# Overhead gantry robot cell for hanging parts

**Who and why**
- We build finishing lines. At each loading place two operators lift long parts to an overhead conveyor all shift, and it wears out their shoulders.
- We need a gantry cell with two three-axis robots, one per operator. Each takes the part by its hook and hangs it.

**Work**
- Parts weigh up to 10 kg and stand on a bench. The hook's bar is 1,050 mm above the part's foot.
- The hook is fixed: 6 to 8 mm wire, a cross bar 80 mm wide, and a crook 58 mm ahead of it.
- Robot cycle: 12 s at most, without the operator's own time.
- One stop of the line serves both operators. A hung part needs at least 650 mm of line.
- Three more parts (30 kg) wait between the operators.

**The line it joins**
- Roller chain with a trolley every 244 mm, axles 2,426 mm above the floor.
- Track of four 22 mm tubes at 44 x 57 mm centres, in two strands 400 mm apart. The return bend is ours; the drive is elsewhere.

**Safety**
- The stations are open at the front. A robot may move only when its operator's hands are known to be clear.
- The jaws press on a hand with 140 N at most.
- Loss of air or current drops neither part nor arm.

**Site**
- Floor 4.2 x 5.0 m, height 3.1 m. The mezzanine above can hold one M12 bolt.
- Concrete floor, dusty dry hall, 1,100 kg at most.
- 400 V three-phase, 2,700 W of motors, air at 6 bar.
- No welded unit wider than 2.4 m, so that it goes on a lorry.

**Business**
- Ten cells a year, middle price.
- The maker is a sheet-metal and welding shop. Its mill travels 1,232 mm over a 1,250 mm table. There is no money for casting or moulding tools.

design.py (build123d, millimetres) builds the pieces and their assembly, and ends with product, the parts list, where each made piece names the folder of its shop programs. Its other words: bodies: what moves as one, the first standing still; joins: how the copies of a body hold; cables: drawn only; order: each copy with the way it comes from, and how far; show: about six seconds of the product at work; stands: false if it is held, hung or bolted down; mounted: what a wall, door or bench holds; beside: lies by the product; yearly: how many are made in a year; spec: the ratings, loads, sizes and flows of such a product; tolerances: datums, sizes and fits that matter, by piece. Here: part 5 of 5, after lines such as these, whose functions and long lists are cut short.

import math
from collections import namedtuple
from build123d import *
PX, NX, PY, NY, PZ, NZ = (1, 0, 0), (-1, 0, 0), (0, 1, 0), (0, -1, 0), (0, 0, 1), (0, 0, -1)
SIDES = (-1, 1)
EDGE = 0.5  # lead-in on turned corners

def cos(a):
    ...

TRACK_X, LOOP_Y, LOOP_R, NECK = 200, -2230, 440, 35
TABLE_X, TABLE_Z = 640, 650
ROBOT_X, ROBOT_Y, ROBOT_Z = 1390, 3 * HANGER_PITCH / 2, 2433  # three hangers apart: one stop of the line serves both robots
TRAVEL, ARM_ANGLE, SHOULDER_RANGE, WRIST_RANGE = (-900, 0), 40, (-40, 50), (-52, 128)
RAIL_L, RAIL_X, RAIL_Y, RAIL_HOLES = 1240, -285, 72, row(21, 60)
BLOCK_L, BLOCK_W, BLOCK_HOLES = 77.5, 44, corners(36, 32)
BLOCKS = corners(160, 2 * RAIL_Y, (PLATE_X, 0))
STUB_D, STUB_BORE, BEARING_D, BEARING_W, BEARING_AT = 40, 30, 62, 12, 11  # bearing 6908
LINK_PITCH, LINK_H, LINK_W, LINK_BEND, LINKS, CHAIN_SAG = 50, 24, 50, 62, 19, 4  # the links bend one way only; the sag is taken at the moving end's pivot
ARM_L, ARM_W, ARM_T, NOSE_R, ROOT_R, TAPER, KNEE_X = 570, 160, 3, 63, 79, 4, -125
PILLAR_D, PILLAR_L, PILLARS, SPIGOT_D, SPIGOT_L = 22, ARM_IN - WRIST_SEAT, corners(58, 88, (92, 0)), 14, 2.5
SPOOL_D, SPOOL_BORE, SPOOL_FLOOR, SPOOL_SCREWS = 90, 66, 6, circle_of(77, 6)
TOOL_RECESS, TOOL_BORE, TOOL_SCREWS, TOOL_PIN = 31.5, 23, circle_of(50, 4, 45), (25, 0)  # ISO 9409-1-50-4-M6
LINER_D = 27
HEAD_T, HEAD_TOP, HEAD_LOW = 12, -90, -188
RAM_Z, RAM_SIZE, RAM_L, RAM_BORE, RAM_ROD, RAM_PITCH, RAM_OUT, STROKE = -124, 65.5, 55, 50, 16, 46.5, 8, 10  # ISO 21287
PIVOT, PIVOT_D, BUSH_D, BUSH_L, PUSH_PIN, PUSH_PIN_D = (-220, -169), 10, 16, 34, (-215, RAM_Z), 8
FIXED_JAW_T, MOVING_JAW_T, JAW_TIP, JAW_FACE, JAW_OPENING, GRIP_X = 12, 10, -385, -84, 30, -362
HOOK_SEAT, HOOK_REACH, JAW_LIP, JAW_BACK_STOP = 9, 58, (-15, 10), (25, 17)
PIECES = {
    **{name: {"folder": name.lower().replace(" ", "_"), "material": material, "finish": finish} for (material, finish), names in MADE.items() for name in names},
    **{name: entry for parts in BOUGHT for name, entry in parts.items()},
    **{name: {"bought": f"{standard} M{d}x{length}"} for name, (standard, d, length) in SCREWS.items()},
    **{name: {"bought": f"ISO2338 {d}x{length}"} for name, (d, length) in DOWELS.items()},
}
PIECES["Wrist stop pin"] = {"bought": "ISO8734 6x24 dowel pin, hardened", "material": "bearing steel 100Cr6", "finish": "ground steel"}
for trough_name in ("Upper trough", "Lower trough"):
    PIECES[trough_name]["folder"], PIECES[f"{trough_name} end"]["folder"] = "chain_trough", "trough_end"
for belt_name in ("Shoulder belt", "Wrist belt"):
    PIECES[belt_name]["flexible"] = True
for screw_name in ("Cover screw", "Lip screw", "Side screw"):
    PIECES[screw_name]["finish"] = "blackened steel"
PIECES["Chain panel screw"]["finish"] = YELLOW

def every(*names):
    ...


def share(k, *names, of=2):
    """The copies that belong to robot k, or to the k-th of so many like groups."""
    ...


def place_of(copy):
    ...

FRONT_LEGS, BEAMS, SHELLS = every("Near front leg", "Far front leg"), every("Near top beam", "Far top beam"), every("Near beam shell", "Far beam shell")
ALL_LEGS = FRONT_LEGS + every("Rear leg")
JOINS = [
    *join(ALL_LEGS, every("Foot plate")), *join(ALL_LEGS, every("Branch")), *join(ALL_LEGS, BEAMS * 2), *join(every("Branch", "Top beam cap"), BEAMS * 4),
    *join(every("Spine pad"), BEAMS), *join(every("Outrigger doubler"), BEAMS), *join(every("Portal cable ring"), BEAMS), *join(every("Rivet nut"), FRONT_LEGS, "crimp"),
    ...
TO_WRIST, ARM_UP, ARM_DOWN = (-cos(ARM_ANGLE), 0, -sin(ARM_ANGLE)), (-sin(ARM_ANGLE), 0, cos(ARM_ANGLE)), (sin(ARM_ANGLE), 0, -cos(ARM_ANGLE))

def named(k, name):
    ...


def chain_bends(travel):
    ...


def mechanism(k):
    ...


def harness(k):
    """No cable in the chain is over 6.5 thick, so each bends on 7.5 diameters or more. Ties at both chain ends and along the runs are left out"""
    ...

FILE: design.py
# ================================================================ product: order of assembly
EARTH_PARTS = ("lug", "washer", "screw")


def put(copies, way=None, travel=60):
    """Steps for copies that don't touch each other; without a way, each comes down its own z axis."""
    lots = {}
    for copy in copies:
        lots.setdefault(way or tuple(round(v, 6) for v in place_of(copy).z_axis.direction), []).append(copy)
    return [{"put": lot, "from": list(origin), "travel": travel} for origin, lot in lots.items()]


def group(name, way, travel, *steps):
    return [{"group": name, "steps": sum(steps, [])}, {"put": [f"@{name}"], "from": list(way), "travel": travel}]


def robot_order(k):
    inboard, outboard, skirts = (0, -SIDES[k], 0), (0, SIDES[k], 0), share(k, "Cover skirt")

    def fit(*names, way=None, travel=60):
        return put(share(k, *names), way, travel)

    def build(name, *rest):
        return group(named(k, name), *rest)

    def slip_on(name, how):
        # Belts are slipped over their pulleys while the motor is slack, and chain links are snapped together round the cables
        return [{"put": [copy], "in_place": how} for copy in share(k, name)]

    beam = build("beam", outboard, 300,
                 put([SHELLS[k]], PZ), fit("Beam rib", way=NZ, travel=150), fit("Beam pad", way=inboard), fit("Beam cable ring", "Air unit nut", travel=30),
                 build("deck", NZ, 100, fit("Beam deck"), fit("Rack strip", way=NZ), fit("Rail strip", way=NZ), fit("Buffer tab", way=NZ)),
                 fit("Beam end", way=NZ, travel=200), fit("Beam step", "Chain step", way=NZ, travel=80), fit("Upper trough", way=NZ), fit("Upper trough end"),
                 [{"put": [copy], "path": [[way * s * 60, 0, 0], [0, 0, -60]]} for name, way in (("Travel buffer", -1), ("Buffer nut", 1)) for copy, s in zip(share(k, name), SIDES)],
                 fit("Limit switch", way=NZ, travel=90), fit("Switch nut"), fit("Profile rail"), fit("Rail screw"),
                 [{"put": [copy], "path": [[RAIL_X - RAIL_L / 2 - BLOCK_L - x, 0, 0], [0, 0, -60]]} for copy, (x, _) in zip(share(k, "Guide block"), BLOCKS)][::-1],
                 fit("Rack", way=NZ), fit("Rack screw"), fit("Air unit", "Air bowl", way=NY), fit("Air unit screw"),
                 [{"put": share(k, "Grommet"), "path": [[0, 0, 20], [0, 100, 0], [0, 0, 120]]}], fit("Junction box", travel=150), fit("Junction screw", travel=150),
                 [{"put": share(k, name), "path": [[-15, 0, 0], [0, 0, 130]]} for name in ("Switch plug", "Trunk plug", "Power plug")])
    travel_drive = build("travel drive", NZ, 100,
                         fit("Carriage plate"), fit("Striker", "Datum pin"), fit("Striker screw"), fit("Roof dowel", way=NZ),
                         fit("Travel gearbox", "Travel gearbox output", "Travel gearbox input", way=NZ), fit("Gearbox screw"), fit("Pinion"), fit("Pinion washer"), fit("Pinion screw"),
                         fit("Travel motor", "Travel rotor", "Travel brake", "Travel encoder", way=NZ), fit("Travel motor screw", travel=140))
    wrist_drive = build("wrist drive", TO_WRIST, 320,
                        fit("Wrist carrier"), fit("Wrist reducer", "Wrist reducer output", "Wrist reducer input"), fit("Wrist reducer screw"), fit("Wrist pulley"), fit("Wrist pulley screw"),
                        fit("Wrist motor", "Wrist rotor", "Wrist brake", "Wrist encoder", way=PY, travel=80), fit("Wrist motor pulley"), fit("Wrist motor set screw"),
                        *(put([bar], way) for bar, way in zip(share(k, "Nut bar"), (ARM_DOWN, ARM_UP))), fit("Wrist motor screw", travel=130), *(fit(f"Arm earth {part}") for part in EARTH_PARTS),
                        slip_on("Wrist belt", "wound"), fit("Pillar"), fit("Carrier screw"))
    wrist_drive[-1] = {"put": wrist_drive[-1]["put"], "path": [[0, -SPIGOT_L - EDGE, 0], [320 * v for v in TO_WRIST]]}
    spool = build("spool", PY, 160, fit("Spool"), fit("Cable liner", travel=160))  # the liner is pressed in on the bench, with the spool on a ring anvil
    arm = build("arm", NY, 260,
                fit("Arm drum"), fit("Arm drive side", way=PY), fit("Stop peg", travel=200), fit("Arm top", way=ARM_UP), fit("Arm bottom", way=ARM_DOWN), fit("Arm near side"),
                fit("Drum bush", "Cable clip", way=TO_WRIST, travel=600),
                wrist_drive, fit("Pillar washer"), fit("Pillar screw", "Key hole plug"), spool, fit("Spool screw", travel=100), fit("Tool flange"), fit("Flange screw"),
                fit("Seal holder"), fit("Holder screw"), fit("Wrist seal"), fit("Wrist stop pin", "Tool pin"), fit("Nose cover", way=TO_WRIST, travel=110), fit("Nose screw"),
                fit("Dome gasket"), fit("Dome"), fit("Dome rim", travel=120), fit("Rim screw"), fit("Arm vent"),
                fit("Shoulder reducer", "Shoulder reducer output", "Shoulder reducer input"), fit("Drum bolt", travel=150), fit("Stub shaft"), fit("Stub screw"),
                fit("Bearing inner ring", "Bearing outer ring"), fit("Lock nut"))
    head = build("head", PY, 260,
                 fit("Head bulkhead"), fit("Air cylinder", "Cylinder rod", way=PX), fit("Closing spring"), fit("Clevis", travel=90), fit("Fixed jaw", way=NX, travel=90),
                 fit("Cylinder screw", travel=100), fit("Jaw guard", way=PZ), fit("Jaw guard screw"), build("jaw", NX, 200, fit("Moving jaw"), fit("Pivot bush")), fit("Pivot pin", "Clevis pin", travel=120),
                 fit("Pivot set screw", "Clevis set screw"),
                 fit("Head cheek", way=PY), fit("Cheek screw", "Cheek bush"), fit("Centring ring", way=NY), fit("Head side"), fit("Side screw"), fit("Head crown"), fit("Crown screw", "Crown edge screw"),
                 build("pan", NZ, 120, fit("Head pan"), fit("Part sensor"), fit("Sensor nut")), fit("Pan screw"))
    head[-1] = {"put": head[-1]["put"], "path": [[0, 14, 0], [0, 0, -200]]}
    shoulder = build("shoulder", NZ, 220,
                     fit("Housing roof"), fit("Drive wall", way=NZ), fit("Stop block"), fit("Cross bar"), fit("Housing lid", way=PX), fit("Lip nut", way=PZ), fit("Shoulder buffer"),
                     fit("Shoulder motor", "Shoulder rotor", "Shoulder brake", "Shoulder encoder", way=NY, travel=280), fit("Shoulder motor nut", travel=150), fit("Shoulder motor screw"), arm, fit("Reducer bolt"),
                     fit("Shoulder pulley", "Shoulder motor pulley"), fit("Shoulder pulley set screw", "Shoulder motor set screw", travel=90), slip_on("Shoulder belt", "wound"),
                     fit("Silencer"), fit("Silencer nut", travel=22), fit("Bearing wall"), fit("Wall dowel", way=NY), fit("Wall screw"), fit("Bearing housing"), fit("Bearing housing screw"),
                     fit("Cover standoff", "Board standoff"), fit("Distribution board"), fit("Board screw"), fit("Jaw valve"), fit("Fitting screw"),
                     *(fit(f"Housing earth {part}") for part in EARTH_PARTS), head, fit("Tool screw"))
    return [
        *beam, *fit("Pad dowel", way=inboard), *fit("Pad bolt"), *travel_drive, *fit("Block screw"), *shoulder, *fit("Roof bolt", travel=200),
        *build("belly", NZ, 160, fit("Belly cover"), fit("Red lamp", "Green lamp"), fit("Lamp nut")), *fit("Belly screw", "Lip screw"),
        *build("chain cover", NY, 60, fit("Chain side cover"), fit("Recess back", way=PY), put(skirts[:1], PY)),
        *build("chain bracket", NY, 60, fit("Chain panel"), fit("Lower trough", way=NY), fit("Lower trough end")),
        *build("belt cover", PY, 60, fit("Belt side cover"), put(skirts[1:], NY)), *fit("Cover screw", "Chain panel screw", travel=180),
        *fit("Fixed chain end", way=NX, travel=100), *fit("Moving chain end", way=PZ), *fit("Upper chain screw", "Lower chain screw", travel=30), *slip_on("Chain link", "opened"),
        *fit("Beam lid"), *fit("Beam lid screw"),
    ]


def lay(*names, way=None, travel=100):
    return put(every(*names), way, travel)


ORDER = [
    *lay("Foot plate"), *put(ALL_LEGS, PZ), *lay("Branch"),
    *(step for k in (0, 1) for step in group(named(k, "top beam"), PZ, 60, put([BEAMS[k]], PZ), put(share(k, "Portal cable ring")), put(share(k, "Outrigger doubler", "Spine pad"), (0, SIDES[k], 0)))),
    *lay("Top beam cap"), *lay("Spine link", way=PZ, travel=160), *lay("Outrigger"), *lay("Outrigger flange"), *lay("Side rail", way=PX, travel=300), *lay("Side rail cap"),
    *lay("Guard ledge", "Guard head", "Guard sill", way=PX), *lay("Guard knee", way=PX), *lay("Guard stile", way=PX),
    # The portal, 1.7 m wide, goes upright on a lorry. The girder, the track, the robots and the tray are bolted to it on site.
    *lay("Portal anchor"),  # its nuts are tightened before anything is hung on the portal
    *group("girder", NZ, 200, lay("Spine"), lay("Spine flange", way=PZ, travel=160), lay("Spine cap"), lay("Cross tie", "Post", way=NZ), lay("Post cap", "Track beam", way=NZ), lay("Track beam cap")),
    *lay("Spine shim", way=PZ, travel=160), *lay("Spine bolt", "Pad shim"),
    *group("track", NZ, 500, *(put([copy], PZ) for copy in every("Inner track rail", "Outer track rail")), lay("Yoke", way=PZ, travel=120)),
    *lay("Yoke bolt", "Stay eye"), *lay("Stay", travel=30), *lay("Stay plate", way=PZ), *lay("Stay screw"),
    {"put": every("Trolley", "Tow bar"), "in_place": "threaded"},
    *(step for n, parts in enumerate(zip(*map(every, ("Hanger plate", "Hanger triangle")))) for step in group(f"hanger {n + 1}", NZ, 100, *(put([copy]) for copy in parts))),
    *lay("Hanger screw"), *lay("Rail plug"), *lay("Photocell", "Hanger sensor", "Sensor box", "Portal bush", "Draw hole plug"),
    *lay("Photocell screw", "Hanger sensor nut", "Sensor box screw"), *lay("Base connector"), *lay("Connector screw", "Rivet nut"),
    *(step for part in EARTH_PARTS for step in lay(f"Portal earth {part}")),
    *robot_order(0), *robot_order(1),
    *group("tray", PX, 1400, lay("Tray"), lay("Tray side", way=PZ, travel=300)), *lay("Tray bolt"),
    *lay("Guard window", way=PY, travel=40), *lay("Pane washer"), *lay("Pane screw"), *lay("Guard bead", travel=40),
    *group("table", NX, 600, lay("Table beam"), lay("Table cap"), lay("Table bed", way=PZ), lay("Bed cap", way=PZ), lay("Bed rail", way=PZ), lay("Stand leg", way=NZ), lay("Stand shoe", way=NZ),
           lay("Stand tie", "Stand gusset", way=PX), lay("Console side", way=PX), lay("Console tub", way=PX, travel=260), lay("Console ledge"), lay("Console socket", "Console bush"), lay("Socket nut", travel=30),
           *(group(f"panel {k + 1}", PZ, 100, *(put(share(k, *names)) for names in (["Console panel"], ["Emergency stop button", "Push button", "Console display"], ["Button nut"]))) for k in (0, 1)),
           lay("Console screw"), lay("Two-hand button", way=PX), lay("Two-hand screw"), lay("Stand tape", way=NX), lay("Stand window", way=NX)),
    *lay("Table anchor"),  # the bolts are grouted in first, and only washers and nuts come last
    *(step for k, s in enumerate(SIDES) for step in put(share(k, "Stool", "Stool ring", "Stool cushion", "Stool back"), (0, s, 0), 800)),
]


def reach(x, z):
    """The travel and the shoulder angle that bring the jaws' seat there, with the head level."""
    down = math.degrees(math.asin((ROBOT_Z + JAW_FACE - z) / ARM_L))
    return x - ROBOT_X + ARM_L * cos(down) - GRIP_X, down - ARM_ANGLE


def both(seconds, **values):
    return {"move": {named(k, name): value for k in (0, 1) for name, value in values.items()}, "seconds": seconds}


def run_to(start, end, seconds, steps=10):
    def pose(part):
        travel, shoulder = (a + (b - a) * part for a, b in zip(start, end))
        bends = {f"chain {n + 1}": bend - drawn for n, (bend, drawn) in enumerate(zip(chain_bends(travel), chain_bends(0))) if n not in (0, LINKS - 2)}
        return {"travel": travel, "shoulder": shoulder, "wrist": shoulder, **bends}

    return [{**both(seconds / steps, **pose((1 - cos(180 * (n + 1) / steps)) / 2)), "steady": True} for n in range(steps)]


# Only the hook's crook enters the hanger's triangle; the jaws stay in front of it.
PICK_Z, ENTER_Z, HUNG_Z, LINE_X = 1800, 2230, 2165, TRACK_X + HOOK_REACH
HOME, OVER_THE_TABLE, BEFORE_THE_LINE = (0, 0), reach(TABLE_X, PICK_Z), reach(LINE_X + 100, ENTER_Z)
ENTERED, HUNG, FREE = (reach(LINE_X, z) for z in (ENTER_Z, HUNG_Z, HUNG_Z - 22))
SHOW = [
    *run_to(HOME, OVER_THE_TABLE, 1.4),  # the robot stands without torque while the operator lays a part's hook in the open jaws
    both(0.3, grip=STROKE),
    *run_to(OVER_THE_TABLE, BEFORE_THE_LINE, 2.8),  # slowly, so that a long part hardly swings
    *run_to(BEFORE_THE_LINE, ENTERED, 2.0),
    *run_to(ENTERED, HUNG, 0.6, 2),  # the hanger takes the weight
    both(0.3, grip=0),
    *run_to(HUNG, FREE, 0.3, 1),  # the lips sink under the cross bar
    *run_to(FREE, (HOME[0], FREE[1]), 1.0),
    *run_to((HOME[0], FREE[1]), HOME, 0.6, 3),
]
MECHANISMS = [mechanism(k) for k in (0, 1)]

product = {
    "name": "Overhead gantry robot cell with two three-axis arms",
    "yearly": 10,
    "pieces": PIECES,
    "bodies": {"frame": every("Foot plate"), **dict(body for robot in MECHANISMS for body in robot["bodies"])},
    "joins": JOINS,
    **{key: [entry for robot in MECHANISMS for entry in robot[key]] for key in ("joints", "couples", "loops", "springs", "drives", "tools")},
    # Supply of each robot, from the control cabinet (left out) through its base connector:
    #   400 V three-phase, 10 A, to three servo drives behind two contactors; 24 V, 5 A, for brakes and signals; air at 6 bar through the air unit.
    #   Power trunk (11 mm; nine phases, earth and six brake cores), power plug, junction box, then a cable each in the chain: travel drive, 4.5 A peak, and brake output, 0.3 A, to the travel motor (6 mm);
    #     shoulder drive, 8 A peak, and brake output, 0.4 A, to the shoulder motor (6.5 mm); wrist drive, 2.5 A peak, and brake output, 0.3 A, to the wrist motor (6 mm).
    #   Signal trunk (10 mm), junction box: each encoder (5 mm) to its drive; both limit switches (4 mm) to the travel drive's limit inputs; 24 V and the
    #     PLC's lines (6 mm) to the distribution board, fused at 1 A, which feeds the jaw valve, both lamps, the jaw sensor and the part sensor (3 mm each).
    #   Earth: the connector's earth contact goes to a screw on the leg; the trunk's earth core to the junction box, each motor, and screws in the housing and the arm.
    #   Air: air unit, 6 mm tube in the chain to the valve, 4 mm to the cylinder's rod side and to the silencer. Without current the valve exhausts the cylinder.
    #.
    #   Console socket, to the safety relay and the PLC: pins 1 to 4 the stop button, 5 to 10 the two-hand buttons, 11 to 15 the other buttons, 16 the display's count, 17 and 18 the 24 V.
    # Safety relay: it takes both contacts of the emergency stop, both buttons of the two-hand control, and a two-channel input for the site's fence or scanner.
    #   The axes move, and the jaws shut, only while both buttons are held. When one is let go, the drives brake, then the contactors open and all three brakes fall in.
    #   The emergency stop does the same, and also cuts the jaw valve's line, so that no air is left on the jaw.
    "cables": [*harness(0), *harness(1)],
    "order": ORDER,
    "show": SHOW,
    "stands": False,
    "mounted": every("Foot plate", "Stand shoe", "Portal anchor", "Table anchor", "Stay plate"),
    "beside": every("Stool", "Stool ring", "Stool cushion", "Stool back"),
    "tolerances": {
        **{name: {"features": [{"at": [0, 0, z], "d": d, "size": "js6"} for d, z in seats]} for name, seats in {
            "Pivot bush": [(BUSH_D + 0.04, 0)], "Cable liner": [(LINER_D + 0.06, SPOOL_FLOOR / 2)], "Centring ring": [(TOOL_RECESS + 0.06, HEAD_T / 2)]}.items()},
        "Stub shaft": {"features": [{"at": [0, 0, BEARING_AT + BEARING_W / 2], "d": STUB_D, "size": [0, 0.018]}]},  # k6, which starts at 0.002
        "together": [["Bearing wall", "Cross bar"], ["Housing roof", "Carriage plate"], ["Outrigger flange", "Beam pad"]],
    },
    "spec": {"volts": 400, "watts": 2700, "grams": 870000},
}
